**Hand-over note: 3-inch FPV quadcopter**

I visited a club shop that sells to freestyle pilots. They want a ready-built quadcopter on 3-inch propellers, flown through goggles, and would take 300 a year. It ships without a battery.

What they need:
- **Mass:** 160 g without battery, and under the 250 g class limit with the pack on. The action camera is not counted.
- **Battery:** the pilot's own 4S pack, 15.2 V, 720 mAh, 70 g, with an XT30 plug good for 30 A steady.
- **Second camera:** some pilots add a 30 g action camera. Its two-prong foot needs 3 mm gaps at 5.8 mm spacing and a 3 mm bolt. Pack and camera must both stay put at 10 g.
- **Thrust:** 4 N from each rotor in two-second bursts.
- **Size:** it drops into a 210 mm square case pocket with propellers and aerials on.
- **Video:** their goggles need the DJI O4 Air Unit. Its camera is 12.36 mm wide, 13.44 high and 16.5 long. Its board is 30 mm square with M2 holes on a 25.5 mm square.
- **View:** camera tilt set by hand from level to at least 35 degrees up. It must hold in flight, and the picture must not shake with the motors.
- **Crashes:** a 50 N knock from below at any motor must leave no bend. After a worse crash, one damaged corner must be replaceable without a new frame.
- **Service:** both USB-C sockets, flight control and video, reachable from one side with nothing taken off.

It flies in dry weather and lands on grass and concrete.

The maker is a small drone workshop with light metalworking machines. It cannot cut fibre laminates and cannot print soft plastics.

# The design

## What the brief comes to in newtons

Places are from the middle of the four motors, x toward the tail, heights from the ground.

- All-up mass with pack and action camera: about 277 g, or 2.7 N. Hover needs 0.68 N a rotor.
- Pack at 10 g: 0.07 x 98 = 7 N away from the deck. Action camera at 10 g: 3 N.
- Knock: 50 N upward under a motor. This sizes the arms.

## Keeping the blades off the nose

The blades turn at the height of the camera bay, so motor spacing decides whether they clear the body.

| Choice | Taken | Weighed | Why the other loses |
|---|---|---|---|
| Rotor layout | wide X, motors at 44.5 and 56.6 mm, 144 mm diagonal | square X, same diagonal | tips come to 12.9 mm from the centreline and strike the nose plates, whose faces are at 14.4; here tips stay at 18.6 |
| | | square X with equal clearance | 160 mm diagonal, each arm 8 mm longer, more mass |
| Frame | four separate arms between two plates | arms and plate in one piece | one bent corner scraps the frame |
| Frame stock | aluminium 7075-T6 | 6061-T6 | same mass and stiffness, but a lighter crash bends it |
| Motor control | four controllers on the flight board | one controller on each arm | four supply pairs to route, and electronics where the knocks land |
| Camera hold | soft cheeks | pivots screwed to metal | motor vibration passes straight to the camera |

Laminate would be lighter, but this shop cannot cut it. Fore and aft, the propeller discs clear each other by 89 - 76 = 13 mm.

## Arms that take the knock

Each arm is 3.5 mm thick and 8 mm wide. The plates have lobes that reach along it to about 42 mm from the motor axis. There the arm has drawn in to 7.5 mm, and the 50 N knock gives 50 x 42.4 = 2,120 N mm on a section modulus of 7.5 x 3.5² / 6 = 15.3 mm³, so about 140 MPa. At the inner end of the lightening slot, 28 mm from the motor, 5.4 mm of width is left: 1,400 / 11.0 = 127 MPa. 7075-T6 yields near 500 MPa.

Three M2 screws hold each root. Two run in 2.1 mm holes and locate the arm; the third also carries the boards. With the arm prying on the lobe's edge, the innermost screw sees about 72 N, or 35 MPa; even class 8.8 steel yields only at 640 MPa. One arm shape serves all corners, two face up and two face down.

## Rotors and current

A bought 1404 outrunner of 4850 KV drives each propeller directly. Its torque constant is 60 / (2π x 4850) = 1.97 mN m/A, so it gives 0.024 N m at 12 A and 0.035 N m at 18 A.

At peak torque I estimate 38,000 rpm, or 141 W at the shaft. Ideal power for 4 N through this disc is 77 W, so the propeller has to be 55% efficient. Hover takes about 0.006 N m, since torque follows thrust. The propeller's two screws, 5 mm apart, carry 0.035 / 0.005 = 7 N each.

Four motors at 18 A draw 72 A. The flight processor allows that for two seconds, then eases the throttles to the plug's 30 A. Sustained thrust falls to an estimated 9 N in all, 3.3 times the weight.

## One bay for two boards and the leads

The bay is 19.5 mm high. The flight board and the video board share four M2 x 25 screws on the 25.5 mm square, in silicone grommets. The screws end 2 mm below the top plate. Both USB-C sockets face left. The sides stay open, which dry-weather flying allows, and the rotors' wash cools the controllers.

The 16 AWG power pair drops through a keyhole in the top plate and runs forward to the flight board. Motor leads lie flat on the arms under tape. A four-wire harness loops under the video board, and a coaxial lead joins it to the camera. The receiver lead has a loop, so the top plate can rise 25 mm before it is unplugged.

## A camera that tilts and stays

Two milled nose plates tie the bottom plate to the top plate. A soft cheek is pressed into each and grips a 4 mm trunnion of the camera housing in a 3.6 mm bore. A peg in an arc slot stops the tilt at 0 and 40 degrees.

I estimate 0.15 N m of friction for the pair. The camera group needs at most 0.007 kg x 98 m/s² x 0.005 m = 0.003 N m at 10 g.

## Who makes what at 300 a year

| Pieces | Material | Process | What it asks of the shape |
|---|---|---|---|
| Bottom, middle and top plates, arms | 7075-T6, 2, 2, 1.5 and 3.5 mm | routed, anodised | flat outlines, rounded inner corners |
| Nose plates | 7075-T6 | milled, anodised | steps and pockets from two faces, threads in the edges |
| Standoffs, 2 long and 4 short | 6061-T6 | turned from hexagon bar, anodised | one section, M2 at each end |
| Action camera mount, chin bumper, cheeks, tail mount, battery pad | TPU, 95 Shore A | moulded | a parting face, draft on tall walls |
| Camera housing and back | PA12 | powder printed | no tool, so trunnions and recesses are free |
| Flight board | FR4 | etched and reflowed | parts on both faces |

Soft parts have to be moulded, since the shop cannot print them. The flight board, a fibre laminate too, has to come from a board maker. Motors, propellers, video unit, receiver, aerials, strap, plug, press nuts, grommets and screws are bought.

## Building and mending it

1. Press 14 nuts into the middle plate and add its four short standoffs.
2. Stand the arm and board screws in the bottom plate as pilots. Lay on the arms and the middle plate, run the screws home, and add the long standoffs.
3. Solder all leads to the flight board on the bench and lower it on. Fit the motors, then the video board.
4. Build the nose as a unit; the cheeks' grip holds it together. Screw it down with the bumper.
5. Fit tail mount, aerials, top plate, action camera mount, pad and strap. Propellers go on last.

To change an arm, lift the top plate, unwind the tape, and undo one stack nut, four motor screws and three root screws. The motor stays on its leads and the arm draws out between the plates. A damaged motor has to be unsoldered; at two corners its pads lie under the flight board, which must come up first.

## Where it stands against the brief

| Target | Verdict |
|---|---|
| 160 g without battery | missed: about 177 g with wires, estimated |
| Under 250 g with pack | 247 g estimated; weigh the first craft |
| 4 N a rotor for two seconds | to be tested; 72 A from 0.72 Ah is 100C, so the club shop must first be asked for the burst rating of the pilots' packs |
| 210 mm pocket | met: 189 mm wide, 183 mm long over propellers and video aerial |
| Pack and action camera at 10 g | top plate sees about 14 MPa; strap and soft mount to be tested |
| Tilt to 35 degrees | met: 0 to 40 |
| Tilt holds, steady picture | to be tested |
| 50 N knock | arms and screws hold by the sums above; plates to be tested |
| One corner replaceable | met: an arm changes without soldering; a damaged motor needs it |
| USB from one side | met: both face left, 15.6 and 22.5 mm up, in the bay's open side |
| Video unit | met: 12.76 x 13.84 mm pocket for the 12.36 x 13.44 mm camera, board screws on the 25.5 mm square |
| Camera foot | met: gaps of 5.8 - 2.8 = 3 mm, 3.2 mm hole for the bolt |
| XT30 | fitted, and held to 30 A steady; a burst heats it (72 / 30)² = 5.8 times as fast, so its temperature has to be measured |
| Landing on grass and concrete | it stands on the chin bumper and 14 screw heads; wear of their sockets on concrete to be tested, since arm changes need them |

Trade-offs, and what must still change:
- The metal frame, an estimated 70 g, causes the mass miss. To lose the 17 g, an outside firm would have to cut the plates and arms from carbon laminate, and the knock sums must be redone. That costs more, so before release the club shop must choose between paying for it and taking the craft at about 177 g, which is open only if the first one weighs under 180 g and so stays below 250 g with its pack. A hard crash leaves an arm bent, to be replaced.
- With the action camera on, the craft is over 250 g.
- The flight board loses an estimated 4 to 7 W at 30 A and relies on the rotors' wash. It must not be loaded in still air. Propellers jammed in grass would do just that and could start a fire under the pack, so each motor processor switches off a motor that has not turned for half a second, until the pilot disarms. Grass that only slows a propeller escapes that; for this, a thermistor in the middle of the flight board lets the flight processor cut back the throttles. Its limit has to be found by test and may cost some thrust on hot days. No craft should be sold until that limit is set and both safeguards have worked: the switch-off with jammed propellers, the cut-back with propellers that are slowed but still turn.
- On USB power alone the motor processors run while their gate drivers have no supply. This needs checking on the first craft.
- There is no fuse, since one that blew in flight would bring the craft down; pulling the plug isolates the craft.
- The carbon plates and arms are not in the model, which still has the aluminium ones. Its flight board carries only sockets, capacitor and thermistor; the transistors, processors and supplies must be laid out and weighed before release.

design.py (build123d, millimetres) builds the pieces and their assembly, and ends with product, the parts list, where each made piece names the folder of its shop programs. Its other words: bodies: what moves as one, the first standing still; joins: how the copies of a body hold; joints: a tree, each at 0 in the pose drawn; holds_by: the pair that keeps a setting, or hand, or load; stops: copies that meet at the end of a range; cables: drawn only; order: each copy with the way it comes from, and how far; show: about six seconds of the product at work; in_place: wound, tied or threaded where it sits; carries: the load of its use; yearly: how many are made in a year; spec: the ratings, loads, sizes and flows of such a product; drives: what moves each axis; tools: tool points with their payload; balances: it walks, flies, swims or balances. Part 1 of 2:

FILE: design.py
"""Three-inch FPV quadcopter. The nose points to -x, the left side to -y; it stands without the battery, which is sold apart, and its strap is wound flat round the deck."""
import math

from build123d import *


# ---------------------------------------------------------------- Frame
MOTOR_X, MOTOR_Y = 44.5, 56.6  # wide X, 144 across the diagonal
SOLE, PLATE_T, ARM_T, BAY_H = 2, 2, 3.5, 19.5
TOP_T = 1.5
Z_ARM = SOLE + PLATE_T
Z_MIDDLE = Z_ARM + ARM_T
Z_BAY = Z_MIDDLE + PLATE_T
Z_TOP = Z_BAY + BAY_H
Z_DECK = Z_TOP + TOP_T
M2, M2_PITCH, M2_DRILL, M2_CLEAR, TAP_ROOM = 2, 0.4, 1.6, 2.2, 0.7
CORNER_R, WINDOW_R, PLATE_EDGE, LEAD_IN = 1.5, 1, 0.3, 0.2
M2_PILOT = 2.1  # two close holes locate and clock each arm on its screws
POST_Y = 12.7
NOSE_POST, FRONT_POST, MIDDLE_POST, REAR_POST = (-41.5, POST_Y), (-21.5, POST_Y), (22, POST_Y), (61.5, 10.2)
STACK = 25.5 / 2  # 25.5 x 25.5 M2 board pattern
OUTER_BOLT = (16.3, 16.9)
INNER_BOLT = (7, 5.5)
SPARE_NUT = (41.5, 10)
CHIN_BOLT, FOOT_BOLT = (-47, 12.7), (-38, 13.2)

ARM_ANGLE, ARM_W = 55, 8
ARM_BUTT = 0.1  # half the gap between neighbouring roots
ARM_NECK = (10.5, 42.5)  # the straight length, from the motor's axis inward
ARM_FLANK = [(7, 17, 8), (20.3, 16.6, 3)]  # where the root spreads toward its neighbour, and where it passes the standoff
ARM_ROOT = [(ARM_BUTT, 16.4, 0.5), (ARM_BUTT, ARM_BUTT, 0.5), (9, ARM_BUTT, 1)]
ARM_GUARD = [(4.6, -7.4), (5, -2.9), (8.8, -0.2), (9.5, 3), (13.3, 5.9), (13.3, 9), (-2, 9), (-3.7, 4.7), (-7.7, 1.8), (-7.6, -4.6, 3)]  # from the motor's axis
ARM_EYE = [(4.3, 6.1), (6.1, 4), (8.8, 6.1)]
ARM_ROOT_WINDOW = [(3, 9.5), (5.5, 9.8), (8.3, 13.6), (3, 13.4)]  # between the plates
ARM_SLOT = [(13.5, 0.9), (28, 0.3)]  # under the wrap, narrower as the bending moment grows: inward, half width of the core
MOTOR_PCD, SHAFT_RELIEF = 9, 4.2  # four M2 on a 9 mm circle, as on all 1404 motors

EAR = [(7, 17, 8), (16.3, 24.4), (19.2, 22.6), (20.4, 17)]  # the lower plates' lobe along each arm
WAIST = 16.4
WAIST_WINDOW, END_WINDOW = [(-2, 4.5), (2, 4.5), (2, 10), (-2, 10)], [(11.5, 5), (14, 6)]  # in both lower plates, under the boards
BOTTOM_NOSE = [(-26, 13.2), (-32.5, 13.2), (-35.2, 16), (-39.8, 16), (-42, 14.8), (-46.5, 16.3), (-49.8, 15.6), (-51.8, 12.7), (-51, 9.8), (-47.8, 7)]
BOTTOM_REAR = [(17.5, 11)]
BOTTOM_WINDOWS = [[(-34.3, 4), (-29.8, 4), (-28.6, 7.6), (-32, 7.6), (-34.3, 5.8)], [(-26, 2.6), (-22, 2.6), (-22, 4.4), (-25, 4.4)]]
MIDDLE_NOSE = [(-17.4, 12)]
MIDDLE_TAIL = [(24, 15.2), (32.8, 15), (34.8, 12.7), (37, 12.7), (38.8, 15.2), (43, 15.2), (44.8, 13), (47.3, 13), (49.2, 15.6), (56, 15.6), (57.8, 14.2), (61, 14.2), (62.5, 13.7), (67.8, 13.7), (67.8, 6), (63, 5.2), (59.8, 1.6)]
MIDDLE_WINDOWS = [[(26.5, 3.3), (33, 3.3), (32, 5.5), (26.5, 5.5)], [(40.3, 3.3), (43.3, 3.3), (45, 5.7), (38.6, 5.7)], [(49.8, 3.3), (55, 3.3), (56.6, 5.7), (51.2, 5.7)]]
MIDDLE_HOLES = [(29, 12.7), (31.8, 10), (51.5, 10), (54.5, 12.7)]  # other board patterns in the rear bay

TOP_NOSE = [(-39.8, 5.8), (-45.6, 10.6), (-45.6, 13.6), (-42, 15.7), (-38, 15.7), (-35, 13.3), (-25.3, 13.3), (-22, 15.8)]
TOP_SIDE = [(-13.3, 15.8), (-10, 13), (16, 13), (19, 15.6), (24.5, 15.6), (28, 12.6), (54.3, 12.6), (56.5, 14), (68.4, 14), (70.1, 9.5), (68, 4.5)]
TOP_SLOT = [(68, 1.6, 0.8), (65.9, 1.6, 0.8), (65.9, 4, 1.3), (62.2, 4, 1.3)]  # keyhole for the power lead
TOP_WINDOWS = [[(-18.8, -3), (-16, -4.3), (-16, 4.3), (-18.8, 3)], [(-33, -4.3), (-27.5, -4.3), (-27.5, 4.3), (-33, 4.3)]]
DECK_WINDOW, DECK_WINDOW_X, DECK_WINDOW_PITCH, DECK_WINDOWS = [(0, 2.6), (7, 2.6), (9, 6.2), (2, 6.2)], -10, 13, 5  # under the pad

POST_AF, POST_FACE_D = 3.5, 3.4
POST_THREAD = 6
NUT_D, NUT_H, NUT_SHANK_D, NUT_SHANK_L, NUT_SEAT_D = 5, 0.6, 3.48, 1.8, 3.4  # the knurled shank bites into its seat

# ---------------------------------------------------------------- Nose cage; outlines are (x, z)
NOSE_Y, NOSE_WEB, NOSE_T, NOSE_FOOT_T, NOSE_CHAMFER = 10.9, 2.2, 3.5, 4.6, 1
NOSE_R, NOSE_EDGE, NOSE_FLOOR = 0.9, 0.3, 1.3
NOSE_FRONT = [(-49.2, 30.6, 0), (-56.8, 20.7, 2), (-57, 12, 2), (-52.6, Z_ARM, 0)]
FOOT_X, FOOT_TOP = (-40.3, -35.7), 11.4
NOSE_BACK = [(-45.2, Z_ARM, NOSE_EDGE), (-45.2, 12.2, 2.2), (FOOT_X[0], 12.2, 2.2), (FOOT_X[0], Z_ARM, NOSE_EDGE), (FOOT_X[1], Z_ARM, NOSE_EDGE), (FOOT_X[1], 14.5, 3),
             (-33.6, 19.8, 3), (-31, 22, 3), (-31, Z_TOP, 4), (-46.5, Z_TOP), (-46.5, 30.6, NOSE_EDGE)]
NOSE_FOOT = [(FOOT_X[0], Z_ARM), (FOOT_X[1], Z_ARM), (FOOT_X[1], FOOT_TOP, 1.5), (FOOT_X[0], FOOT_TOP, 1.5)]
NOSE_RIM = [(-39.3, 33, 0), (-39.3, 22.6, 1.5), (-44, 19, 0), (-50.2, 18, 1.4), (-45.2, 11.4, 1.4), (-45.2, 0, 0), (-62, 0, 0), (-62, 33, 0)]  # stays at full thickness
NOSE_SOCKET = [(-52.2, 18.5), (-45.4, 22.2), (-41.5, 22.2), (-40.8, 18.4), (-43.4, 16.2), (-44.6, 14.2), (-47.8, 14.4)]
NOSE_SLIT = [(-51.7, 22.2), (-46.7, 24.9), (-49.4, 24.4)]
NOSE_POCKET = [(-54.1, 14.9), (-54.1, 12.7), (-50.8, 7.4), (-49.7, 7.4), (-49.7, 9.4)]
NOSE_EYE, NOSE_EYE_D, NOSE_EYE_SEAT_D, NOSE_EYE_SEAT = (-35.3, 24.2), 5, 7, 0.6
NOSE_RECESS, NOSE_RECESS_R, NOSE_RECESS_DEPTH = [(-47.8, 26.1), (-53, 19.3), (-53.2, 13), (-50.8, 8.7), (-47.8, 14)], 1.5, 0.4  # on the inner face, behind the rim
NOSE_THREAD, FOOT_THREAD = 4.3, 4.7

PIVOT = (-44, 18)
TILT = 25
TILT_MAX = 40  # from level
CASE_W, CASE_H, CASE_FACE, CASE_SPLIT, CASE_BACK = 14.4, 19, -6, 2.2, 4.8
CASE_NIP = 0.2  # the back stands off the housing, so that its screws always clamp the camera
CASE_BROW = (3, 2)  # bevel above and below the lens: along, up
CASE_EDGE, CASE_RIB_W, CASE_RIB = 0.8, 6.4, 0.3
COLLAR_D, COLLAR_H = 12.6, 0.5
CASE_SCREW, CASE_RECESS_W = (5.4, 8), 2.4
CASE_SCREW_D, CASE_SCREW_L, CASE_SCREW_SEAT, CASE_PILOT = 1.2, 8, -3.4, 0.9
CAMERA_W, CAMERA_H = 12.36, 13.44  # DJI O4 camera module, 16.5 long with its lens
CAMERA_FRONT, CAMERA_STEP, CAMERA_END, CAMERA_CORNER, CAMERA_REAR_W = -3, 3.2, 10, 1.6, 10.4
LENS_D, LENS_FRONT, GLASS_D = 8.6, -6.5, 4.4
PLAY = 0.2  # a side, in printed and moulded pieces
GRIP, NIP = 0.2, 0.1  # a side: how far the soft pieces are stretched over what they hold, and squeezed between faces
DRAFT = 1  # the soft pieces are moulded
TRUNNION_D, TRUNNION_L, PEG_D, PEG_L, PEG_R, PEG_ANGLE = 4, 2.8, 2.4, 1.4, 5.5, 140
CHEEK_Y, CHEEK_T, LOBE_T, CHEEK_EDGE = CASE_W / 2 - NIP, 2.9, 2, 0.4
CHEEK_CENTRE, CHEEK_R, CHEEK_STEP_R = (-45.7, 19.5), 6.6, 6.1
CHEEK_LOBES, LOBE_R, LOBE_HOLE = [(-51.6, 14.6), (-41.8, 25.6)], 2.6, 2

CHIN = [(-49.2, 6.5), (-52.3, 9.3), (-53.2, 12.7), (-50.7, 16.8), (-46.3, 18), (-42.3, 17.2, 1)]
CHIN_H, CHIN_R, CHIN_EDGE, CSK_D = 3.8, 2.5, 0.6, 4.5

MOUNT_T, MOUNT_EDGE, MOUNT_SEAT_D, MOUNT_SEAT = 2, 0.6, 4.2, 0.6
MOUNT_REAR = [(-19.8, 15.7), (-17.8, 13.8), (-17.8, 10.4), (-22.6, 6)]
PRONG_T, PRONG_PITCH, PRONG_AXIS, PRONG_R, PRONG_HOLE, PRONG_SLOPE = 2.8, 5.8, (-30, 36), 4.3, 3.2, (48, 10)  # small three-prong action camera mount, 3 mm gaps, M3 bolt
PRONG_ROOM, PRONG_SLOT, PRONG_EDGE, PRONG_BLEND = 4.6, 4.4, 0.5, 1

# ---------------------------------------------------------------- Tail; outlines are (x, z)
SLEEVE_L, SLEEVE_W, SLEEVE_CORNER = 8.4, 7, 2
SLEEVE_WINDOW, SLEEVE_WINDOW_Y = [(56, 13.5), (60.5, 13.5), (62.4, 15.5), (62.4, 21.5), (58.5, 26.5), (56, 26.5)], REAR_POST[1]
SLEEVE_BORE, SLEEVE_LEAD_IN = 3.7, 0.5  # round, so that it grips the standoff's corners however they stand
TAIL_Y, TAIL_WALL, TAIL_TOP = 12.6, 2.4, Z_TOP + GRIP  # the top plate squeezes it as it seats on the standoffs
TAIL_TAPER, TAIL_BEVEL = (66, 74), 1.9  # the flanks draw in from the sleeves to the ears
AERIAL = (77.4, 12)  # the receiver's aerial lies along y
TAIL_SIDE = [(63, Z_BAY, 0), (69, Z_BAY, 0), (77, 7.4, 3), (82.2, 7.4, 4), (82.2, 13.6, 4), (75.8, 20.5, 5), (71, TAIL_TOP, 0), (63, TAIL_TOP, 0)]
TAIL_BACK = [(73, Z_BAY), (75.3, Z_BAY), (75.3, 20.3), (70.6, TAIL_TOP), (68.6, TAIL_TOP), (68.6, 27.2), (73, 19.7)]
AERIAL_EYE, AERIAL_D, AERIAL_L, AERIAL_WIRE, AERIAL_SPAN = 5, 3.8, 14, 1.1, 55
CRADLE_W, CRADLE_D, CRADLE_MOUTH = 11, 7, 2.6  # a clip on each side of the aerial's coax
MAST_FOOT, MAST_ANGLE, MAST_TUBE_D, MAST_TUBE_L = (71.2, 24), 34, 6, 7.4
MAST = [(2.4, 10), (4, 12), (2.4, 13)]  # diameter and length of stem, sleeve and whip
COAX_D, COAX_NOTCH, VIDEO_COAX_Y = 1.1, 3, -6.5
RECEIVER_X, RECEIVER_W, RECEIVER_H, TAPE_T = 39.5, 11, 3.4, 1  # under the top plate
Z_RECEIVER = Z_TOP - TAPE_T - RECEIVER_H / 2

PAD_X, PAD_L, PAD_W, PAD_T, PAD_R = 21.3, 69, 19, 2, 3
TREAD_PITCH, TREAD_W, TREAD_DEPTH, TREAD_MARGIN = 3.6, 1.7, 0.3, 2.2
STRAP_X, STRAP_W, STRAP_T, STRAP_L, STRAP_PILE = 3, 15, 1, 180, 0.1  # twice round the deck's waist; let out to one turn, it closes round a pack of 600 to 1000 mAh
BUCKLE_Y, BUCKLE_W, BUCKLE_WIRE = -8, 5, 1.2

PLUG_AT, PLUG_LEAN, PLUG_ROLL, PLUG_TWIST = (74.3, -4.8, 41), 18, 6, 12
PLUG_W, PLUG_T, PLUG_L, PLUG_PINS, PLUG_PIN_D, PLUG_DEPTH = 10.2, 5.2, 7.8, 5, 2, 6  # XT30
COVER_W, COVER_T, COVER_L, COVER_NECK, COVER_NECK_D = 11.6, 6.6, 11.2, 4.4, 4.6
COVER_SHOULDER, COVER_RIM, COVER_GROOVE = 1.6, 1.4, 0.4
PLUG_TAIL, PLUG_BARB, PIN_WAIST = 3, 0.4, 1.5  # inside the cover

# ---------------------------------------------------------------- Motors and propellers
BASE_T, BASE_HUB_D, BASE_FOOT_D, TUBE_D, TUBE_TOP = 2.5, 7, 4, 5, 9
SHAFT_D, SHAFT_TOP = 1.5, 17.8
BEARING_D, BEARING_W, BEARING_Z, BEARING_SPLIT = 4, 2, (1, 7), 2.6  # 681X ZZ
CLIP_D, CLIP_T, CLIP_GROOVE = 3, 0.3, 1.1
STATOR_D, STATOR_H, STATOR_Z, TEETH = 14, 4, 4.3, 9  # size 1404
YOKE_D, TOOTH_W, SHOE_T, SLOT_W, COIL_T, COIL_SPAN = 6.6, 1.2, 0.5, 1, 0.6, (3.8, 6.2)
MAGNETS, MAGNET_T, MAGNET_ARC, MAGNET_H, AIR_GAP = 12, 1.2, 25, 5, 0.2
BELL_D, RING_Z, RING_H = 18.4, 3.5, 6.2
BELL_RIM, BELL_CROWN, BELL_WALL, SEAT_D, SEAT_Z, BOSS_Z = 10.3, 12.4, 1.1, 7.6, 13.8, 10.4
SPOKES, BELL_WINDOW, BELL_EYE = 4, [(4.4, -1.7), (7.4, -4), (8.9, 0, 5), (7.4, 4), (4.4, 1.7)], (7, 2.4)
LEAD_D, LEAD_PITCH, LEAD_START = 1.4, 1.5, 5.2
KV, VOLTS, RATED_AMPS, PEAK_AMPS = 4850, 15.2, 12, 18
TORQUE_CONSTANT = 60 / (2 * math.pi * KV)

HUB_D, HUB_H, PROP_SCREWS, PROP_CLEAR = 9.7, 5, 5, M2_CLEAR  # T-mount: 1.5 shaft, two M2 at 5
HUB_LEAD_IN = 0.3  # the bore is a push fit on the shaft
BLADES, BLADE_EDGE, CAMBER = 3, 0.2, 0.04  # a round nose and a thin trailing edge
BLADE = [  # radius, leading edge, trailing edge, height of the chord's middle, angle, thickness; the root flares into the hub
    (3.6, 2.6, -2.6, 2.4, 30, 3.4),
    (5.2, 3.2, -3, 2.5, 30, 2.5),
    (7, 4.2, -3.9, 2.7, 29, 1.9),
    (10, 5.3, -5.1, 3, 27, 1.5),
    (14, 5.5, -5.3, 3, 26, 1.2),
    (20, 5.3, -5, 2.9, 26, 1),
    (25, 4.8, -4.6, 2.6, 25, 0.9),
    (30, 3.8, -4.2, 2.2, 22, 0.7),
    (34, 2.6, -3.8, 1.6, 20, 0.6),
    (36.5, 1.5, -3.4, 1.3, 18, 0.5),
    (37.9, 0.3, -2.8, 1.1, 18, 0.4),
]
ROTORS = {  # side of x, side of y, turn seen from above (+1 anticlockwise), angle of the first blade
    "front left": (-1, -1, 1, -5), "front right": (-1, 1, -1, -1), "rear right": (1, 1, 1, 6), "rear left": (1, -1, -1, -1)}

TAPE, WRAP, WRAP_RISE = 0.3, (11, 30, 41.5), 2.1  # the wrap's stations from the motor inward; it rises where the wires climb the middle plate

# ---------------------------------------------------------------- Boards
Z_FLIGHT, FLIGHT_T, FLIGHT_W, FLIGHT_R, GROMMET_HOLE = 12.4, 1.6, 33.5, 4, 3.2
TAB_END, TAB_W, TAB_R = 24, 19, 1  # battery tab
BATTERY_PAD, BATTERY_HOLE = (21.5, 6.7), 2.6
MOTOR_PAD_Y, MOTOR_PAD_X, MOTOR_PAD_PITCH = 15.1, 5.6, 2.3  # the middle one of a motor's three
RECEIVER_PAD_X, RECEIVER_PAD_Y = 15.3, (4.8, 6, 7.2, 8.4)
CAP_X, CAP_D, CAP_H = 20.4, 8, 11.5
SENSOR = (2, 1.25, 0.8)  # thermistor, size 0805, in the middle of the flight board
USB_X, USB_W, USB_H, USB_L, USB_WALL = 4, 8.9, 3.2, 7.9, 0.3  # USB-C, Molex 105450 with four legs through the board
SOCKET_X, SOCKET_Y, SOCKET_W, SOCKET_H, SOCKET_L = -4.6, 16.3, 6, 2.9, 4.3  # JST SH, 4 ways
Z_VIDEO, VIDEO_T, VIDEO_W, VIDEO_R = 19.9, 1, 30, 2.2
SHIELD, SHIELD_ABOVE, SHIELD_BELOW = (19, 15), 2.6, 1.5
VIDEO_SOCKET_X, VIDEO_SOCKET_W = -5.8, 8
GROMMET_D, GROMMET_LIP, Z_GROMMETS = 4.6, 0.7, 17.4  # as squeezed by the nuts
Z_STACK_NUT, STACK_NUT_H = Z_VIDEO + VIDEO_T + GROMMET_LIP, 2.8  # DIN 985 M2
RECEIVER_PLUG_X = RECEIVER_X + RECEIVER_W / 2 + SOCKET_L  # the receiver's own socket faces aft, in the open rear bay
HARNESS_PINS = (3, 4, 1, 2)  # of the flight board's socket, from the tail: +9V, ground, transmit, receive
VIDEO_PINS = (1, 2, 3, 4)  # of the DJI O4's socket, from the nose: supply, ground, its receive, its transmit; 5 (signal ground) and 6 (S.Bus) stay empty
WIRE_D, POWER_D = 0.9, 2.2
WIRE_COLOURS = ("#d8383a", "black", "#e8e8e6", "#f0c419")

BOTTOM = (Align.CENTER, Align.CENTER, Align.MIN)
SIDES = (-1, 1)


def pair(*points):
    """Each point on the left and on the right."""
    return [(x, side * y) for x, y in points for side in SIDES]


def four(*points):
    """Each point in all four quarters."""
    return [(sx * x, sy * y) for x, y in points for sx, sy, *_ in ROTORS.values()]


def symmetric(half):
    """A whole outline from its right half, listed from nose to tail."""
    return [*half, *[(x, -y, *r) for x, y, *r in reversed(half)]]


def forward(corners):
    return [(-x, y, *r) for x, y, *r in reversed(corners)]


def on_arm(inward, across=0):
    """A point of the rear right arm, from the motor's axis inward and across toward the tail."""
    c, s = math.cos(math.radians(ARM_ANGLE)), math.sin(math.radians(ARM_ANGLE))
    return (MOTOR_X - inward * c + across * s, MOTOR_Y - inward * s - across * c)


def contour(corners, radius=0):
    """A closed outline with rounded corners; a corner's third number is its own radius."""
    with BuildSketch() as shape:
        Polygon(*[c[:2] for c in corners], align=None)
        radii = {c[:2]: c[2] if len(c) > 2 else radius for c in corners}
        for r in sorted(set(radii.values()) - {0}):
            fillet([v for v in shape.vertices() if any(own == r and math.dist(p, (v.X, v.Y)) < 1e-4 for p, own in radii.items())], r)
    return shape.sketch


def window(core, radius=WINDOW_R):
    """The opening that a circle sweeps inside a core outline."""
    with BuildSketch() as shape:
        Polygon(*core, align=None)
        offset(amount=radius)
    return shape.sketch


def both_sides(cores):
    return [[(x, side * y) for x, y in core] for core in cores for side in SIDES]


def side_plane(y):
    """Sketches in (x, z) at that y; the normal points to -y."""
    return Plane.XZ.offset(-y)


# Outline, window cores and holes {diameter: places} of each routed piece
ARM_OUTLINE = [*ARM_ROOT, ARM_FLANK[1], (*on_arm(ARM_NECK[1] - 5, ARM_W / 2), 8), (*on_arm(ARM_NECK[0], ARM_W / 2), 3),
               *[(MOTOR_X + x, MOTOR_Y + y, *r) for x, y, *r in ARM_GUARD], (*on_arm(ARM_NECK[1], -ARM_W / 2), 8), ARM_FLANK[0]]
MOTOR_BOLTS = [(MOTOR_X + MOTOR_PCD / 2 * math.cos(a), MOTOR_Y + MOTOR_PCD / 2 * math.sin(a)) for a in (math.radians(ARM_ANGLE + 45 + 90 * k) for k in range(4))]
ARM_PLAN = (ARM_OUTLINE, [[(MOTOR_X + x, MOTOR_Y + y) for x, y in ARM_EYE], ARM_ROOT_WINDOW, [on_arm(*p) for p in symmetric(ARM_SLOT)]],
            {M2_PILOT: [INNER_BOLT, OUTER_BOLT], M2_CLEAR: [(STACK, STACK), *MOTOR_BOLTS], SHAFT_RELIEF: [(MOTOR_X, MOTOR_Y)]})
CLAMP = [*forward(EAR), (0, WAIST, 20), *EAR]
CLAMP_WINDOWS = [*both_sides([WAIST_WINDOW]), symmetric(END_WINDOW), symmetric(forward(END_WINDOW))]
BOTTOM_PLAN = (symmetric([*reversed(BOTTOM_NOSE), *CLAMP, *BOTTOM_REAR]), both_sides(BOTTOM_WINDOWS) + CLAMP_WINDOWS,
               {M2_CLEAR: [*four(INNER_BOLT, (STACK, STACK), OUTER_BOLT), *pair(FRONT_POST, FOOT_BOLT, CHIN_BOLT)]})
PRESS_NUTS = [*four(INNER_BOLT, (STACK, STACK), OUTER_BOLT), *pair(SPARE_NUT)]  # those under the boards
MIDDLE_PLAN = (symmetric([*MIDDLE_NOSE, *CLAMP, *MIDDLE_TAIL]), both_sides(MIDDLE_WINDOWS) + CLAMP_WINDOWS,
               {M2_CLEAR: pair(MIDDLE_POST, *MIDDLE_HOLES, REAR_POST), NUT_SEAT_D: PRESS_NUTS})
TOP_PLAN = (symmetric([*TOP_NOSE, *TOP_SIDE, *TOP_SLOT]),
            TOP_WINDOWS + both_sides([[(DECK_WINDOW_X + k * DECK_WINDOW_PITCH + x, y) for x, y in DECK_WINDOW] for k in range(DECK_WINDOWS)]),
            {M2_CLEAR: pair(NOSE_POST, FRONT_POST, MIDDLE_POST, REAR_POST)})


# ---------------------------------------------------------------- Routed pieces
def routed(plan, thickness):
    corners, cores, holes = plan
    with BuildPart() as plate:
        with BuildSketch():
            add(contour(corners, CORNER_R))
            add([window(core) for core in cores], mode=Mode.SUBTRACT)
        extrude(amount=thickness)
        chamfer([e for face in plate.faces().filter_by(Axis.Z) for e in face.outer_wire().edges()], PLATE_EDGE)
        for d, places in holes.items():
            with Locations(*[Plane((x, y, z), z_dir=(0, 0, way)) for x, y in places for z, way in ((thickness, 1), (0, -1))]):
                CounterSinkHole(d / 2, d / 2 + LEAD_IN, counter_sink_angle=90)
    return plate.part


def make_arm():
    return routed(ARM_PLAN, ARM_T)


def make_bottom_plate():
    return routed(BOTTOM_PLAN, PLATE_T)


def make_middle_plate():
    return routed(MIDDLE_PLAN, PLATE_T)


def make_top_plate():
    return routed(TOP_PLAN, TOP_T)


# ---------------------------------------------------------------- Aluminium pieces
def standoff(length):
    with BuildPart() as post:
        with BuildSketch():
            RegularPolygon(POST_AF / 2, 6, major_radius=False)
        extrude(amount=length)
        with BuildSketch(Plane.XZ):
            r = POST_FACE_D / 2
            Polygon((0, 0), (r, 0), (r + 1, 1), (r + 1, length - 1), (r, length), (0, length), align=None)
        revolve(axis=Axis.Z, mode=Mode.INTERSECT)
        with Locations(Plane.XY.offset(length), -Plane.XY):
            Hole(M2 / 2, POST_THREAD)
            Hole(M2_DRILL / 2, POST_THREAD + TAP_ROOM)
    return post.part


def make_short_standoff():
    return standoff(BAY_H)


def make_long_standoff():
    return standoff(Z_TOP - Z_ARM)


NOSE_HOLES = [(NOSE_POST, Z_TOP, -1, NOSE_THREAD), (FOOT_BOLT, Z_ARM, 1, FOOT_THREAD), (CHIN_BOLT, Z_ARM, 1, FOOT_THREAD)]  # place, mouth, way, depth


def nose_plate(side):
    """Drawn for the left side; the rim and the rear foot stand proud of a thinner web."""
    inner = side_plane(-NOSE_Y)
    with BuildPart() as plate:
        with BuildSketch(inner):
            add(contour(NOSE_FRONT + NOSE_BACK, NOSE_R))
        extrude(amount=NOSE_T)
        front = [e for e in plate.faces().sort_by(Axis.Y)[0].edges() if e.center().X < NOSE_FRONT[0][0] and e.center().Z > Z_ARM + 0.1]
        chamfer(front, NOSE_CHAMFER)
        with BuildSketch(inner.offset(NOSE_WEB)):
            Rectangle(140, 70)
            add(contour(NOSE_RIM), mode=Mode.SUBTRACT)
        extrude(amount=NOSE_T, mode=Mode.SUBTRACT)
        with BuildSketch(inner):
            add(contour(NOSE_FOOT, NOSE_EDGE))
        extrude(amount=NOSE_FOOT_T)
        with BuildSketch(inner):
            add(contour(NOSE_SOCKET, NOSE_R))
            with Locations(NOSE_EYE):
                Circle(NOSE_EYE_D / 2)
        extrude(amount=NOSE_FOOT_T, mode=Mode.SUBTRACT)
        with BuildSketch(inner.offset(NOSE_FLOOR)):
            add([window(NOSE_SLIT, NOSE_R), window(NOSE_POCKET)])
        extrude(amount=NOSE_T, mode=Mode.SUBTRACT)
        with BuildSketch(inner.offset(NOSE_WEB - NOSE_EYE_SEAT)):
            with Locations(NOSE_EYE):
                Circle(NOSE_EYE_SEAT_D / 2)
        extrude(amount=NOSE_EYE_SEAT, mode=Mode.SUBTRACT)
        with BuildSketch(inner):
            add(window(NOSE_RECESS, NOSE_RECESS_R))
        extrude(amount=NOSE_RECESS_DEPTH, mode=Mode.SUBTRACT)
        for (x, y), z, way, depth in NOSE_HOLES:
            with Locations(Plane((x, -y, z), z_dir=(0, 0, way))):
                Cylinder(M2 / 2, depth, align=BOTTOM, mode=Mode.SUBTRACT)
                Cylinder(M2_DRILL / 2, depth + TAP_ROOM, align=BOTTOM, mode=Mode.SUBTRACT)
        if side > 0:
            mirror(about=Plane.XZ, mode=Mode.REPLACE)
    return plate.part


def make_left_nose_plate():
    return nose_plate(-1)


def make_right_nose_plate():
    return nose_plate(1)


# ---------------------------------------------------------------- Soft pieces
def make_action_mount():
    x, z = PRONG_AXIS[0], PRONG_AXIS[1] - Z_DECK
    half = PRONG_PITCH + PRONG_T / 2
    with BuildPart() as prongs:
        with BuildSketch(Plane.XZ):
            with BuildLine():
                crown = CenterArc((x, z), PRONG_R, PRONG_SLOPE[1], 90 + PRONG_SLOPE[0] - PRONG_SLOPE[1])
                feet = [crown @ t + (crown % t) * ((MOUNT_T - (crown @ t).Y) / (crown % t).Y) for t in (1, 0)]
                Polyline(crown @ 1, *feet, crown @ 0)
            make_face()
        extrude(amount=half + PRONG_BLEND, both=True)
        with BuildSketch(Plane.YZ):
            foot, lean, wide = MOUNT_T, math.tan(math.radians(DRAFT / 2)), half + 2 * PRONG_BLEND
            flank = [(0, wide, 0), (foot, wide, 0), (foot, half + (z - foot) * lean, PRONG_BLEND), (2 * z, half - z * lean, 0)]
            add(contour([(y, height, r) for height, y, r in symmetric(flank)]))
        extrude(amount=2 * x, mode=Mode.INTERSECT)
    with BuildPart() as mount:
        extrude(contour(symmetric(TOP_NOSE + MOUNT_REAR), CORNER_R), amount=MOUNT_T, dir=(0, 0, 1))
        chamfer(mount.edges().group_by(Axis.Z)[-1], MOUNT_EDGE)
        add(prongs.part)
        for side in SIDES:
            with BuildSketch(side_plane(side * PRONG_PITCH / 2)):
                with Locations((x, z)):
                    Circle(PRONG_ROOM)
                    Rectangle(PRONG_SLOT, 2 * z)
                with Locations((x, z + PRONG_R - 2)):
                    Rectangle(4 * PRONG_ROOM, 2 * PRONG_R)
            extrude(amount=(PRONG_PITCH - PRONG_T) / 2, both=True, mode=Mode.SUBTRACT)
        fillet([e for e in mount.edges() if e.bounding_box().max.Z > z and e.bounding_box().size.Y < PRONG_EDGE], PRONG_EDGE)
        with Locations(Plane((x, 0, z), z_dir=(0, 1, 0))):
            Hole(PRONG_HOLE / 2)
        with Locations(*[(*p, MOUNT_T) for p in pair(NOSE_POST, FRONT_POST)]):
            CounterBoreHole(M2_CLEAR / 2, MOUNT_SEAT_D / 2, MOUNT_SEAT)
    return mount.part


def make_chin_bumper():
    """Its lip hugs the bottom plate's nose."""
    with BuildPart() as bumper:
        with BuildSketch(Plane.XY.offset(CHIN_H)):
            add(contour(symmetric(CHIN), CHIN_R))
        extrude(amount=-CHIN_H, taper=DRAFT)
        chamfer(bumper.edges().group_by(Axis.Z)[0], CHIN_EDGE)
        with BuildSketch(Plane.XY.offset(SOLE)):
            add(contour(BOTTOM_PLAN[0], CORNER_R))
        extrude(amount=PLATE_T, mode=Mode.SUBTRACT)
        with Locations(*[Plane((*p, 0), z_dir=(0, 0, -1)) for p in pair(CHIN_BOLT)]):
            CounterSinkHole(M2_CLEAR / 2, CSK_D / 2, counter_sink_angle=90)
    return bumper.part


def cheek(side):
    """Its boss is pressed into the nose plate's middle window; its face and its bore grip the camera, hold the tilt and damp vibration."""
    inner = side_plane(-CHEEK_Y)
    short = math.degrees(PLAY / PEG_R)
    with BuildPart() as part:
        with BuildSketch(inner):
            with Locations(CHEEK_CENTRE):
                Circle(CHEEK_R)
        extrude(amount=CHEEK_T)
        fillet(part.edges().group_by(Axis.Y)[0], CHEEK_EDGE)
        with BuildSketch(inner):
            with Locations(CHEEK_CENTRE):
                Circle(CHEEK_STEP_R)
        extrude(amount=NOSE_Y - CHEEK_Y)
        with BuildSketch(inner):
            with Locations(*CHEEK_LOBES):
                Circle(LOBE_R)
        extrude(amount=LOBE_T)
        with BuildSketch(inner):
            with Locations(*CHEEK_LOBES):
                Circle(LOBE_HOLE / 2)
        extrude(amount=NOSE_Y - CHEEK_Y, mode=Mode.SUBTRACT)
        with BuildSketch(inner):
            add(contour(NOSE_SOCKET, NOSE_R))
            offset(amount=GRIP)
        extrude(amount=NOSE_Y + NOSE_WEB - CHEEK_Y)
        chamfer(part.edges().group_by(Axis.Y)[0], CHEEK_EDGE)
        with Locations(Plane((PIVOT[0], -CHEEK_Y, PIVOT[1]), z_dir=(0, 1, 0))):
            CounterSinkHole(TRUNNION_D / 2 - GRIP, TRUNNION_D / 2 + GRIP, TRUNNION_L + PLAY, 90)
        with BuildSketch(inner):  # the ends of this slot stop the tilt
            with BuildLine():
                track = CenterArc(PIVOT, PEG_R, PEG_ANGLE - TILT_MAX + short, TILT_MAX - 2 * short)
            SlotArc(track, PEG_D + 2 * PLAY)
        extrude(amount=PEG_L + NIP + PLAY, mode=Mode.SUBTRACT)
        if side > 0:
            mirror(about=Plane.XZ, mode=Mode.REPLACE)
    return part.part


def make_left_cheek():
    return cheek(-1)


def make_right_cheek():
    return cheek(1)


MAST_PLANE = Plane((MAST_FOOT[0], 0, MAST_FOOT[1]), x_dir=(0, 1, 0), z_dir=(math.cos(math.radians(MAST_ANGLE)), 0, math.sin(math.radians(MAST_ANGLE))))


def make_tail_mount():
    flank = REAR_POST[1] + SLEEVE_W / 2
    with BuildPart() as tail:
        for side in SIDES:
            with BuildSketch(side_plane(side * flank)):
                add(contour(TAIL_SIDE))
            extrude(amount=side * (flank - TAIL_Y + TAIL_WALL))
            outer = tail.faces().sort_by(Axis.Y)[0 if side < 0 else -1]
            chamfer([e for e in outer.edges() if e.center().X > TAIL_SIDE[1][0]], TAIL_BEVEL)
        with BuildSketch(Plane.XY.offset(TAIL_TOP)) as sleeves:
            with Locations(*pair(REAR_POST)):
                Rectangle(SLEEVE_L, SLEEVE_W)
            chamfer(sleeves.vertices(), SLEEVE_CORNER)
        extrude(amount=Z_BAY - TAIL_TOP, taper=DRAFT / 2)
        with BuildSketch():
            Polygon(*symmetric([(0, flank - GRIP), (TAIL_TAPER[0], flank - GRIP), (TAIL_TAPER[1], TAIL_Y), (2 * AERIAL[0], TAIL_Y)]), align=None)
        extrude(amount=2 * TAIL_TOP, both=True, mode=Mode.INTERSECT)
        with BuildSketch(Plane.XZ):
            add(contour(TAIL_BACK))
        extrude(amount=TAIL_Y - TAIL_WALL, both=True)
        for side in SIDES:
            with BuildSketch(side_plane(side * SLEEVE_WINDOW_Y)):
                add(contour(SLEEVE_WINDOW))
            extrude(amount=-side * SLEEVE_W, mode=Mode.SUBTRACT)
            with BuildSketch(side_plane(side * (TAIL_Y - TAIL_WALL))):  # each eye passes the aerial's hub with the coax folded beside it
                with Locations(AERIAL):
                    Circle(AERIAL_EYE / 2)
            extrude(amount=-side * SLEEVE_W, mode=Mode.SUBTRACT)
        with BuildSketch(Plane.XZ):  # cradle of the receiver's aerial
            with Locations(AERIAL):
                Circle(CRADLE_D / 2)
                Circle(AERIAL_D / 2 - GRIP, mode=Mode.SUBTRACT)
                Rectangle(CRADLE_D, CRADLE_MOUTH, MAST_ANGLE, align=(Align.MIN, Align.CENTER), mode=Mode.SUBTRACT)
        extrude(amount=CRADLE_W / 2, both=True)
        with BuildSketch(Plane.XZ):  # the coax swings in from below, between the clips
            with Locations((TAIL_BACK[1][0], AERIAL[1] + COAX_NOTCH / 2)):
                Rectangle(CRADLE_D, CRADLE_D, align=(Align.MAX, Align.MAX))
            with Locations((TAIL_BACK[1][0], AERIAL[1])):
                Rectangle(CRADLE_D, CRADLE_D + 1, align=(Align.MIN, Align.CENTER))
        extrude(amount=COAX_NOTCH / 2, both=True, mode=Mode.SUBTRACT)
        with Locations(MAST_PLANE):  # the tube stretches over the video aerial's plug and stem
            Cylinder(MAST_TUBE_D / 2, MAST_TUBE_L, align=BOTTOM)
        with Locations(MAST_PLANE.offset(MAST_TUBE_L)):
            CounterSinkHole(MAST[0][0] / 2 - GRIP, MAST[0][0] / 2 + GRIP, counter_sink_angle=90)
        with Locations(*[Plane((*p, Z_BAY), z_dir=(0, 0, -1)) for p in pair(REAR_POST)]):
            CounterSinkHole(SLEEVE_BORE / 2, SLEEVE_BORE / 2 + SLEEVE_LEAD_IN, counter_sink_angle=90)
    return tail.part


def make_battery_pad():
    half = TREAD_PITCH / 2
    columns, rows = int((PAD_L / 2 - TREAD_MARGIN) / half), int((PAD_W / 2 - TREAD_MARGIN) / half)
    with BuildPart() as pad:
        with BuildSketch():
            RectangleRounded(PAD_L, PAD_W, PAD_R)
        extrude(amount=PAD_T)
        fillet(pad.edges().group_by(Axis.Z)[-1], 0.5)
        with BuildSketch(Plane.XY.offset(PAD_T)):
            with Locations(*[(i * half, j * half) for i in range(-columns, columns + 1) for j in range(-rows, rows + 1) if (i + j) % 2]):
                Rectangle(TREAD_W, TREAD_W, rotation=45)
        extrude(amount=-TREAD_DEPTH, mode=Mode.SUBTRACT, clean=False)
    return pad.part


# ---------------------------------------------------------------- Printed pieces
def camera_section(play=0):
    y, z = CAMERA_W / 2 + play, CAMERA_H / 2 + play
    return contour(symmetric([(-y, z - CAMERA_CORNER), (CAMERA_CORNER - y, z), (y - CAMERA_CORNER, z), (y, z - CAMERA_CORNER)]))


CASE_SCREWS = four(CASE_SCREW)


def make_camera_housing():
    """About the tilt axis, looking along -x."""
    h, brow = CASE_H / 2, CASE_FACE + CASE_BROW[0]
    with BuildPart() as case:
        with BuildSketch(Plane.XZ):
            add(contour(symmetric([(CASE_FACE, h - CASE_BROW[1], 2), (brow, h, 3), (CASE_SPLIT, h, 0)])))
        extrude(amount=CASE_W / 2, both=True)
        rims = [e for face in case.faces().filter_by(Axis.Y) for e in face.edges() if e.center().X < CASE_SPLIT - 0.1]
        chamfer(rims, CASE_EDGE / 2)
        with BuildSketch(Plane.XZ):
            add(contour(symmetric([(brow, h - 1, 0), (brow + 0.6, h + CASE_RIB, 0), (CASE_SPLIT, h + CASE_RIB, 0)])))
        extrude(amount=CASE_RIB_W / 2, both=True)
        with Locations(Plane((CASE_FACE, 0, 0), z_dir=(-1, 0, 0))):
            Cone(COLLAR_D / 2, COLLAR_D / 2 - 1, COLLAR_H, align=BOTTOM)
        for side in SIDES:
            with BuildSketch(side_plane(side * CASE_W / 2)):  # trunnion and stop peg
                Circle(TRUNNION_D / 2)
            extrude(amount=-side * TRUNNION_L)
            chamfer(case.edges().group_by(Axis.Y)[0 if side < 0 else -1], 0.3)
            with BuildSketch(side_plane(side * CASE_W / 2)):
                with PolarLocations(PEG_R, 1, PEG_ANGLE):
                    Circle(PEG_D / 2)
            extrude(amount=-side * PEG_L)
        with BuildSketch(Plane.YZ.offset(CAMERA_FRONT)):
            add(camera_section(PLAY))
        extrude(amount=CASE_SPLIT - CAMERA_FRONT, mode=Mode.SUBTRACT)
        with BuildSketch(Plane.YZ.offset(CASE_SCREW_SEAT)):
            with Locations(*[(y, z + math.copysign(1, z)) for y, z in CASE_SCREWS]):
                SlotCenterToCenter(2, CASE_RECESS_W, rotation=90)
        extrude(amount=CASE_FACE, mode=Mode.SUBTRACT)
        with BuildSketch(Plane.YZ):
            Circle(LENS_D / 2 + PLAY)
            with Locations(*CASE_SCREWS):
                Circle(CASE_SCREW_D / 2 + PLAY)
        extrude(amount=10, both=True, mode=Mode.SUBTRACT)
    return case.part


def make_camera_back():
    """Clamps the camera's body into the housing"""
    face = CASE_SPLIT + CASE_NIP
    with BuildPart() as back:
        with BuildSketch(Plane.YZ.offset(face)):
            RectangleRounded(CASE_W, CASE_H, CASE_EDGE)
            Rectangle(CAMERA_REAR_W + 2 * PLAY, CAMERA_REAR_W + 2 * PLAY, mode=Mode.SUBTRACT)
            with Locations(*CASE_SCREWS):
                Circle(CASE_PILOT / 2, mode=Mode.SUBTRACT)
        extrude(amount=CASE_BACK - face)
        with BuildSketch(Plane.YZ.offset(face)):
            add(camera_section(PLAY))
        extrude(amount=CAMERA_STEP - face, mode=Mode.SUBTRACT)
    return back.part


# ---------------------------------------------------------------- Flight board
FLIGHT_OUTLINE = symmetric([(-FLIGHT_W / 2, FLIGHT_W / 2, FLIGHT_R), (FLIGHT_W / 2, FLIGHT_W / 2, FLIGHT_R), (FLIGHT_W / 2, TAB_W / 2, TAB_R), (TAB_END, TAB_W / 2, TAB_R)])


def motor_pads(sx, sy):
    """From the middle outward; the rear left motor's lie between the USB socket's legs."""
    middle = USB_X if sx > sy else MOTOR_PAD_X
    return [middle + k * MOTOR_PAD_PITCH for k in (-1, 0, 1)]


def make_flight_board():
    with BuildPart() as board:
        extrude(contour(FLIGHT_OUTLINE), amount=FLIGHT_T)
        with Locations(*four((STACK, STACK))):
            Hole(GROMMET_HOLE / 2)
        with Locations(*pair(BATTERY_PAD)):
            Hole(BATTERY_HOLE / 2)
    return board.part


# ---------------------------------------------------------------- Bought: motor
def ring(outer, inner, z, height):
    with BuildPart() as part:
        with BuildSketch(Plane.XY.offset(z)):
            Circle(outer / 2)
            Circle(inner / 2, mode=Mode.SUBTRACT)
        extrude(amount=height)
    return part.part

def make_motor_base():
    with BuildPart() as base:
        with BuildSketch():
            Circle(BASE_HUB_D / 2)
            for angle in (45, 135):
                SlotCenterToCenter(MOTOR_PCD, BASE_FOOT_D, rotation=angle)
            with PolarLocations(MOTOR_PCD / 2, 4, 45):
                Circle(M2 / 2, mode=Mode.SUBTRACT)
        extrude(amount=BASE_T)
        Cylinder(TUBE_D / 2, TUBE_TOP, align=BOTTOM)
        Cylinder(TUBE_D / 2 + 0.5, STATOR_Z, align=BOTTOM)
        Hole(BEARING_D / 2 - 0.4)
        Cylinder(BEARING_D / 2, BEARING_Z[0] + BEARING_W, align=BOTTOM, mode=Mode.SUBTRACT)
        with Locations((0, 0, BEARING_Z[1])):
            Cylinder(BEARING_D / 2, BEARING_W, align=BOTTOM, mode=Mode.SUBTRACT)
    return base.part


def make_motor_stator():
    with BuildPart() as stator:
        with BuildSketch(Plane.XY.offset(STATOR_Z)):
            Circle(STATOR_D / 2)
            Circle(STATOR_D / 2 - SHOE_T, mode=Mode.SUBTRACT)
            with PolarLocations(STATOR_D / 2, TEETH, 180 / TEETH):
                Rectangle(4 * SHOE_T, SLOT_W, mode=Mode.SUBTRACT)
            with PolarLocations((STATOR_D - SHOE_T) / 4, TEETH):
                Rectangle((STATOR_D - SHOE_T) / 2, TOOTH_W)
            Circle(YOKE_D / 2)
            Circle(TUBE_D / 2, mode=Mode.SUBTRACT)
        extrude(amount=STATOR_H)
    return stator.part


def make_motor_coil():
    with BuildPart() as coil:
        for x, build in zip(COIL_SPAN, (COIL_T, 2.2 * COIL_T)):
            with BuildSketch(Plane((x, 0, STATOR_Z + STATOR_H / 2), x_dir=(0, 1, 0), z_dir=(1, 0, 0))):
                RectangleRounded(TOOTH_W + 2 * build, STATOR_H + 2 * build, build)
        loft()
        with Locations((0, 0, STATOR_Z)):
            Box(STATOR_D, TOOTH_W, STATOR_H, align=BOTTOM, mode=Mode.SUBTRACT)
    return coil.part


def make_motor_lead_sleeve():
    with BuildPart() as sleeve:
        with BuildSketch(Plane.YZ.offset(-ARM_NECK[0])):
            with Locations((0, LEAD_D / 2 + 0.1)):
                SlotCenterToCenter(2 * LEAD_PITCH, LEAD_D + 0.2)
        extrude(amount=ARM_NECK[0] - LEAD_START)
        with Locations((-LEAD_START, 0, 0)):  # the three leads draw together between the base's feet
            Box(ARM_NECK[0] / 3, LEAD_D, LEAD_D + 0.2, align=BOTTOM)
        Cylinder(BASE_HUB_D / 2, BASE_T, align=BOTTOM, mode=Mode.SUBTRACT)
    return sleeve.part


def make_bearing_outer_ring():
    return ring(BEARING_D, BEARING_SPLIT + 0.04, 0, BEARING_W)


def make_bearing_inner_ring():
    return ring(BEARING_SPLIT, SHAFT_D, 0, BEARING_W)


def make_motor_shaft():
    with BuildPart() as shaft:
        with Locations((0, 0, 0.2)):
            Cylinder(SHAFT_D / 2, SHAFT_TOP - 0.2, align=BOTTOM)
        chamfer(shaft.edges().filter_by(GeomType.CIRCLE), 0.15)
        add(make_motor_clip(), mode=Mode.SUBTRACT)
    return shaft.part


def make_motor_clip():
    return ring(CLIP_D - 0.5, CLIP_GROOVE, BEARING_Z[0] - CLIP_T, CLIP_T)


FLUX_BORE = STATOR_D + 2 * (AIR_GAP + MAGNET_T)


def make_motor_flux_ring():
    return ring(BELL_D, FLUX_BORE, RING_Z, RING_H)


def make_motor_magnet():
    with BuildPart() as magnet:
        with BuildSketch(Plane.XZ):
            with Locations(((FLUX_BORE - MAGNET_T) / 2, STATOR_Z + STATOR_H / 2)):
                Rectangle(MAGNET_T, MAGNET_H)
        revolve(axis=Axis.Z, revolution_arc=MAGNET_ARC)
    return magnet.part


def make_motor_bell():
    r, rim = BELL_D / 2, RING_Z + RING_H
    with BuildPart() as bell:
        with BuildSketch(Plane.XZ):
            Polygon((SHAFT_D / 2, TUBE_TOP), (BEARING_SPLIT / 2 - 0.1, TUBE_TOP), (BEARING_SPLIT / 2 - 0.1, BOSS_Z), (SEAT_D / 2, BOSS_Z), (SEAT_D / 2, BELL_CROWN - BELL_WALL),
                    (r - 2.6, BELL_CROWN - BELL_WALL - 0.6), (r - 1.2, rim), (r, rim), (r - 0.3, BELL_RIM), (r - 2.2, BELL_CROWN - 0.6), (SEAT_D / 2, BELL_CROWN),
                    (SEAT_D / 2, SEAT_Z), (SHAFT_D / 2, SEAT_Z), align=None)
        revolve(axis=Axis.Z)
        with BuildSketch(Plane.XY.offset(rim + 0.3)):
            with PolarLocations(0, SPOKES, 45):
                add(contour(BELL_WINDOW, 1))
            with PolarLocations(BELL_EYE[0], SPOKES):
                Circle(BELL_EYE[1] / 2)
        extrude(amount=4, mode=Mode.SUBTRACT)
        with Locations(*pair((0, PROP_SCREWS / 2))):
            with Locations((0, 0, BOSS_Z)):
                Cylinder(M2 / 2, SEAT_Z - BOSS_Z, align=BOTTOM, mode=Mode.SUBTRACT)
    return bell.part


def wrap_section(inward, rise, skin):
    """Arm and wires in section, grown by the tape's thickness."""
    top, crest = ARM_T + LEAD_D + 0.2 + rise, LEAD_PITCH + LEAD_D / 2
    with BuildSketch(Plane.YZ.offset(-inward)) as section:
        Polygon((-ARM_W / 2, 0), (ARM_W / 2, 0), (ARM_W / 2, ARM_T), (crest, top), (-crest, top), (-ARM_W / 2, ARM_T), align=None)
        if skin:
            offset(amount=skin)
    return section.sketch


def make_arm_wrap():
    with BuildPart() as wrap:
        for skin, mode in ((TAPE, Mode.ADD), (0, Mode.SUBTRACT)):
            loft([wrap_section(s, rise, skin) for s, rise in zip(WRAP, (0, 0, WRAP_RISE))], ruled=True, mode=mode)
    return wrap.part


# ---------------------------------------------------------------- Bought: propellers and strap
def blade_section(row):
    """A cambered aerofoil, from the trailing edge over the back, round the nose and along the face."""
    r, lead, trail, z, angle, thick = row
    chord = (lead - trail) / math.cos(math.radians(angle))
    points = []
    for k in range(-8, 9):
        t = (1 - math.cos(k * math.pi / 8)) / 2
        half = 1.3 * (thick - 0.35 * BLADE_EDGE) * math.sqrt(t) * (1 - t) + t * BLADE_EDGE / 2
        points.append((chord * (0.5 - t), 4 * CAMBER * chord * t * (1 - t) - math.copysign(half, k)))
    with BuildSketch(Plane((r, (lead + trail) / 2, z), x_dir=(0, math.cos(math.radians(angle)), math.sin(math.radians(angle))), z_dir=(1, 0, 0))) as section:
        with BuildLine():
            skin = Spline(points)
            Line(skin @ 1, skin @ 0)
        make_face()
    return section.sketch


def propeller(turn):
    with BuildPart() as blade:
        loft([blade_section(row) for row in BLADE])
    with BuildPart() as prop:
        Cylinder(HUB_D / 2, HUB_H, align=BOTTOM)
        chamfer(prop.edges().filter_by(GeomType.CIRCLE), 0.2)
        with PolarLocations(0, BLADES):
            add(blade.part)
        with Locations(-Plane.XY):
            CounterSinkHole(SHAFT_D / 2, SHAFT_D / 2 + HUB_LEAD_IN, counter_sink_angle=90)
        with Locations(*pair((0, PROP_SCREWS / 2))):
            Hole(PROP_CLEAR / 2)
        if turn < 0:
            mirror(about=Plane.XZ, mode=Mode.REPLACE)
    return prop.part


def make_anticlockwise_propeller():
    return propeller(1)


def make_clockwise_propeller():
    return propeller(-1)


def make_strap_buckle():
    with BuildPart() as buckle:
        with BuildSketch(Plane.XY.offset(Z_TOP - STRAP_T), mode=Mode.PRIVATE) as loop:
            with Locations((0, BUCKLE_Y)):
                RectangleRounded(STRAP_W + 2 * BUCKLE_WIRE, BUCKLE_W, BUCKLE_WIRE)
        with BuildSketch(Plane.YZ):
            with Locations((BUCKLE_Y - BUCKLE_W / 2, Z_TOP - STRAP_T)):
                Circle(BUCKLE_WIRE / 2)
        sweep(path=loop.sketch.wire())
    return buckle.part


def make_battery_strap():
    """Threaded under the top plate and wound round plate and pad; its tongue lies on top."""
    waist, crown = TOP_SIDE[1][1], Z_DECK + PAD_T
    deck = [(y, z) for z, y in symmetric([(Z_TOP, waist), (Z_DECK, waist), (crown, PAD_W / 2)])]
    with BuildPart() as strap:
        with BuildSketch(Plane.YZ):
            add(window(deck, 2 * STRAP_T))
            add(window(deck, STRAP_T + STRAP_PILE), mode=Mode.SUBTRACT)
            add(window(deck, STRAP_T))
            add(contour(deck), mode=Mode.SUBTRACT)
            with Locations((0, Z_TOP - STRAP_T)):  # the inner turn runs into the outer one
                Rectangle(2 * STRAP_T, STRAP_T)
        extrude(amount=STRAP_W / 2, both=True)
        with BuildSketch(Plane.XY.offset(crown + 2 * STRAP_T)) as tongue:
            Rectangle(STRAP_W, PAD_W)
            fillet(tongue.vertices().group_by(Axis.Y)[-1], STRAP_W / 3)
        extrude(amount=STRAP_T)
        add(make_strap_buckle(), mode=Mode.SUBTRACT)
    return strap.part


# ---------------------------------------------------------------- Bought: electronics
def make_camera():
    with BuildPart() as camera:
        with BuildSketch(Plane.YZ.offset(CAMERA_FRONT)):
            add(camera_section())
        extrude(amount=CAMERA_STEP - CAMERA_FRONT)
        with BuildSketch(Plane.YZ.offset(CAMERA_STEP)):
            RectangleRounded(CAMERA_REAR_W, CAMERA_REAR_W, 1)
        extrude(amount=CAMERA_END - CAMERA_STEP)
        with BuildSketch(Plane.XY):
            Polygon((CAMERA_FRONT, 0), (CAMERA_FRONT, LENS_D / 2), (LENS_FRONT, LENS_D / 2), (LENS_FRONT, LENS_D / 2 - 0.5), (LENS_FRONT + 0.4, LENS_D / 2 - 1.3),
                    (LENS_FRONT + 0.1, LENS_D / 2 - 1.5), (LENS_FRONT + 0.5, GLASS_D / 2), (LENS_FRONT + 1.2, GLASS_D / 2), (LENS_FRONT + 1.2, 0), align=None)
        revolve(axis=Axis.X)
    return camera.part


def make_camera_lens():
    with BuildPart() as lens:
        with BuildSketch(Plane.XY):
            with BuildLine():
                crown = TangentArc((LENS_FRONT, 0), (LENS_FRONT + 0.6, GLASS_D / 2), tangent=(0, 1))
                Polyline(crown @ 1, (LENS_FRONT + 1.2, GLASS_D / 2), (LENS_FRONT + 1.2, 0), crown @ 0)
            make_face()
        revolve(axis=Axis.X)
    return lens.part


def make_video_board():
    with BuildPart() as board:
        with BuildSketch():
            RectangleRounded(VIDEO_W, VIDEO_W, VIDEO_R)
            with Locations(*four((STACK, STACK))):
                Circle(GROMMET_HOLE / 2, mode=Mode.SUBTRACT)
        extrude(amount=VIDEO_T)
        with BuildSketch(Plane.XY.offset(VIDEO_T)):  # upper shield
            with Locations((0, 2)):
                RectangleRounded(*SHIELD, 1)
        extrude(amount=SHIELD_ABOVE)
        with BuildSketch():  # lower shield
            RectangleRounded(SHIELD[0], SHIELD[0], 1)
        extrude(amount=-SHIELD_BELOW)
        with Locations((-VIDEO_W / 2 + 2.5, 0, VIDEO_T)):  # camera socket
            Box(3, 9, 1.6, align=BOTTOM)
        with Locations((VIDEO_W / 2 - 2, VIDEO_COAX_Y, VIDEO_T)):  # U.FL aerial socket
            Cylinder(1.2, 2, align=BOTTOM)
    return board.part


def make_usb_socket():
    """Its mouth lies at y = 0 and faces -y."""
    with BuildPart() as socket:
        with BuildSketch(Plane.XZ):
            with Locations((0, USB_H / 2)):
                RectangleRounded(USB_W, USB_H, 1.3)
        extrude(amount=-USB_L)
        with BuildSketch(Plane.XZ):
            with Locations((0, USB_H / 2)):
                RectangleRounded(USB_W - 2 * USB_WALL, USB_H - 2 * USB_WALL, 1)
                Rectangle(6.7, 0.7, mode=Mode.SUBTRACT)
        extrude(amount=1 - USB_L, mode=Mode.SUBTRACT)
        with Locations((0, USB_L / 2, USB_H)):  # dimples that stop the plug
            with GridLocations(USB_W / 2.5, USB_L / 2.5, 2, 2):
                Box(1.2, 0.8, USB_WALL, mode=Mode.SUBTRACT)
    return socket.part


def harness_socket(width):
    """With its plug in place; the wires leave at y = 0 toward -y."""
    with BuildPart() as socket:
        Box(width, SOCKET_L, SOCKET_H, align=(Align.CENTER, Align.MIN, Align.MIN))
        with Locations((0, 0, SOCKET_H)):
            with GridLocations(1, 1, int(width) - 2, 1):
                Box(0.5, 2, 0.8, mode=Mode.SUBTRACT)
    return socket.part


def make_video_socket():
    return harness_socket(VIDEO_SOCKET_W)


def make_harness_socket():
    return harness_socket(SOCKET_W)


def make_receiver_socket():
    return harness_socket(SOCKET_W)


def make_capacitor():
    with BuildPart() as can:
        Cylinder(CAP_D / 2, CAP_H, align=BOTTOM)
        fillet(can.edges().filter_by(GeomType.CIRCLE), 0.5)
        with Locations((0, 0, 2)):
            Torus(CAP_D / 2 + 0.3, 0.6, mode=Mode.SUBTRACT)
    return can.part


def make_temperature_sensor():
    with BuildPart() as sensor:
        Box(*SENSOR, align=BOTTOM)
    return sensor.part


def grommet(below, board, above):
    with BuildPart() as part:
        Cylinder(GROMMET_D / 2, below + board + above, align=BOTTOM)
        fillet(part.edges().filter_by(GeomType.CIRCLE), 0.25)
        add(ring(GROMMET_D + 1, GROMMET_HOLE, below, board), mode=Mode.SUBTRACT)
        Hole(M2 / 2)
    return part.part


def make_flight_grommet():
    return grommet(Z_FLIGHT - Z_BAY - NUT_H, FLIGHT_T, Z_GROMMETS - Z_FLIGHT - FLIGHT_T)


def make_video_grommet():
    return grommet(Z_VIDEO - Z_GROMMETS, VIDEO_T, GROMMET_LIP)


def make_receiver():
    with BuildPart() as receiver:
        Box(RECEIVER_W, RECEIVER_W, RECEIVER_H, align=BOTTOM)
        fillet(receiver.edges().filter_by(Axis.X), 0.8)
    return receiver.part


def make_receiver_tape():
    with BuildPart() as tape:
        Box(RECEIVER_W - 2, RECEIVER_W - 2, TAPE_T, align=BOTTOM)
    return tape.part


def make_receiver_aerial():
    with BuildPart() as aerial:
        Cylinder(AERIAL_D / 2, AERIAL_L)
        chamfer(aerial.edges().filter_by(GeomType.CIRCLE), 0.6)
        Cylinder(AERIAL_WIRE / 2, AERIAL_SPAN)
    return aerial.part


def make_video_aerial():
    (stem, a), (sleeve, b), (whip, c) = MAST
    with BuildPart() as aerial:
        with BuildSketch(Plane.XZ):
            Polygon((0, 0), (stem / 2, 0), (stem / 2, a - 1), (sleeve / 2, a), (sleeve / 2, a + b - 1), (whip / 2, a + b + 0.5), (whip / 2, a + b + c), (0, a + b + c), align=None)
        revolve(axis=Axis.Z)
    return aerial.part


def plug_section():
    """XT30: two corners are bevelled as its key."""
    w, t = PLUG_W / 2, PLUG_T / 2
    return contour([(-t, -w), (t, -w), (t, w - 1.3), (t - 1.3, w), (1.3 - t, w), (-t, w - 1.3)], 0.6)


PIN_PLACES = [Location((x, y, COVER_L + PLUG_L - PLUG_DEPTH)) for x, y in pair((0, PLUG_PINS / 2))]


def make_plug_pin():
    with BuildPart() as pin:
        Cylinder(PLUG_PIN_D / 2, PLUG_DEPTH - 0.7, align=BOTTOM)
        fillet(pin.edges().group_by(Axis.Z)[-1], 0.6)
        with Locations((0, 0, 1.5)):
            Box(PLUG_PIN_D, 0.3, PLUG_DEPTH, align=BOTTOM, mode=Mode.SUBTRACT)
        with Locations(-Plane.XY):  # waist and solder cup, moulded in
            Cylinder(PIN_WAIST / 2, PLUG_TAIL, align=BOTTOM)
            with Locations((0, 0, PLUG_TAIL / 2)):
                Cylinder(PLUG_PIN_D / 2, PLUG_TAIL, align=BOTTOM)
    return pin.part


def plug_body():
    with BuildPart() as body:
        for z, length, inset in ((COVER_L, PLUG_L, 0), (COVER_L, -PLUG_TAIL, 2 * PLUG_BARB), (COVER_L - PLUG_TAIL, 1, PLUG_BARB)):
            with BuildSketch(Plane.XY.offset(z)):
                add(plug_section())
                if inset:
                    offset(amount=-inset)
            extrude(amount=length)
    return body.part


def make_power_plug():
    with BuildPart() as plug:
        add(plug_body())
        with BuildSketch(Plane.XY.offset(COVER_L + PLUG_L)):
            add(plug_section())
            offset(amount=-0.5)
        extrude(amount=-PLUG_DEPTH, mode=Mode.SUBTRACT)
        with Locations(*PIN_PLACES):
            add(make_plug_pin(), mode=Mode.SUBTRACT)
    return plug.part
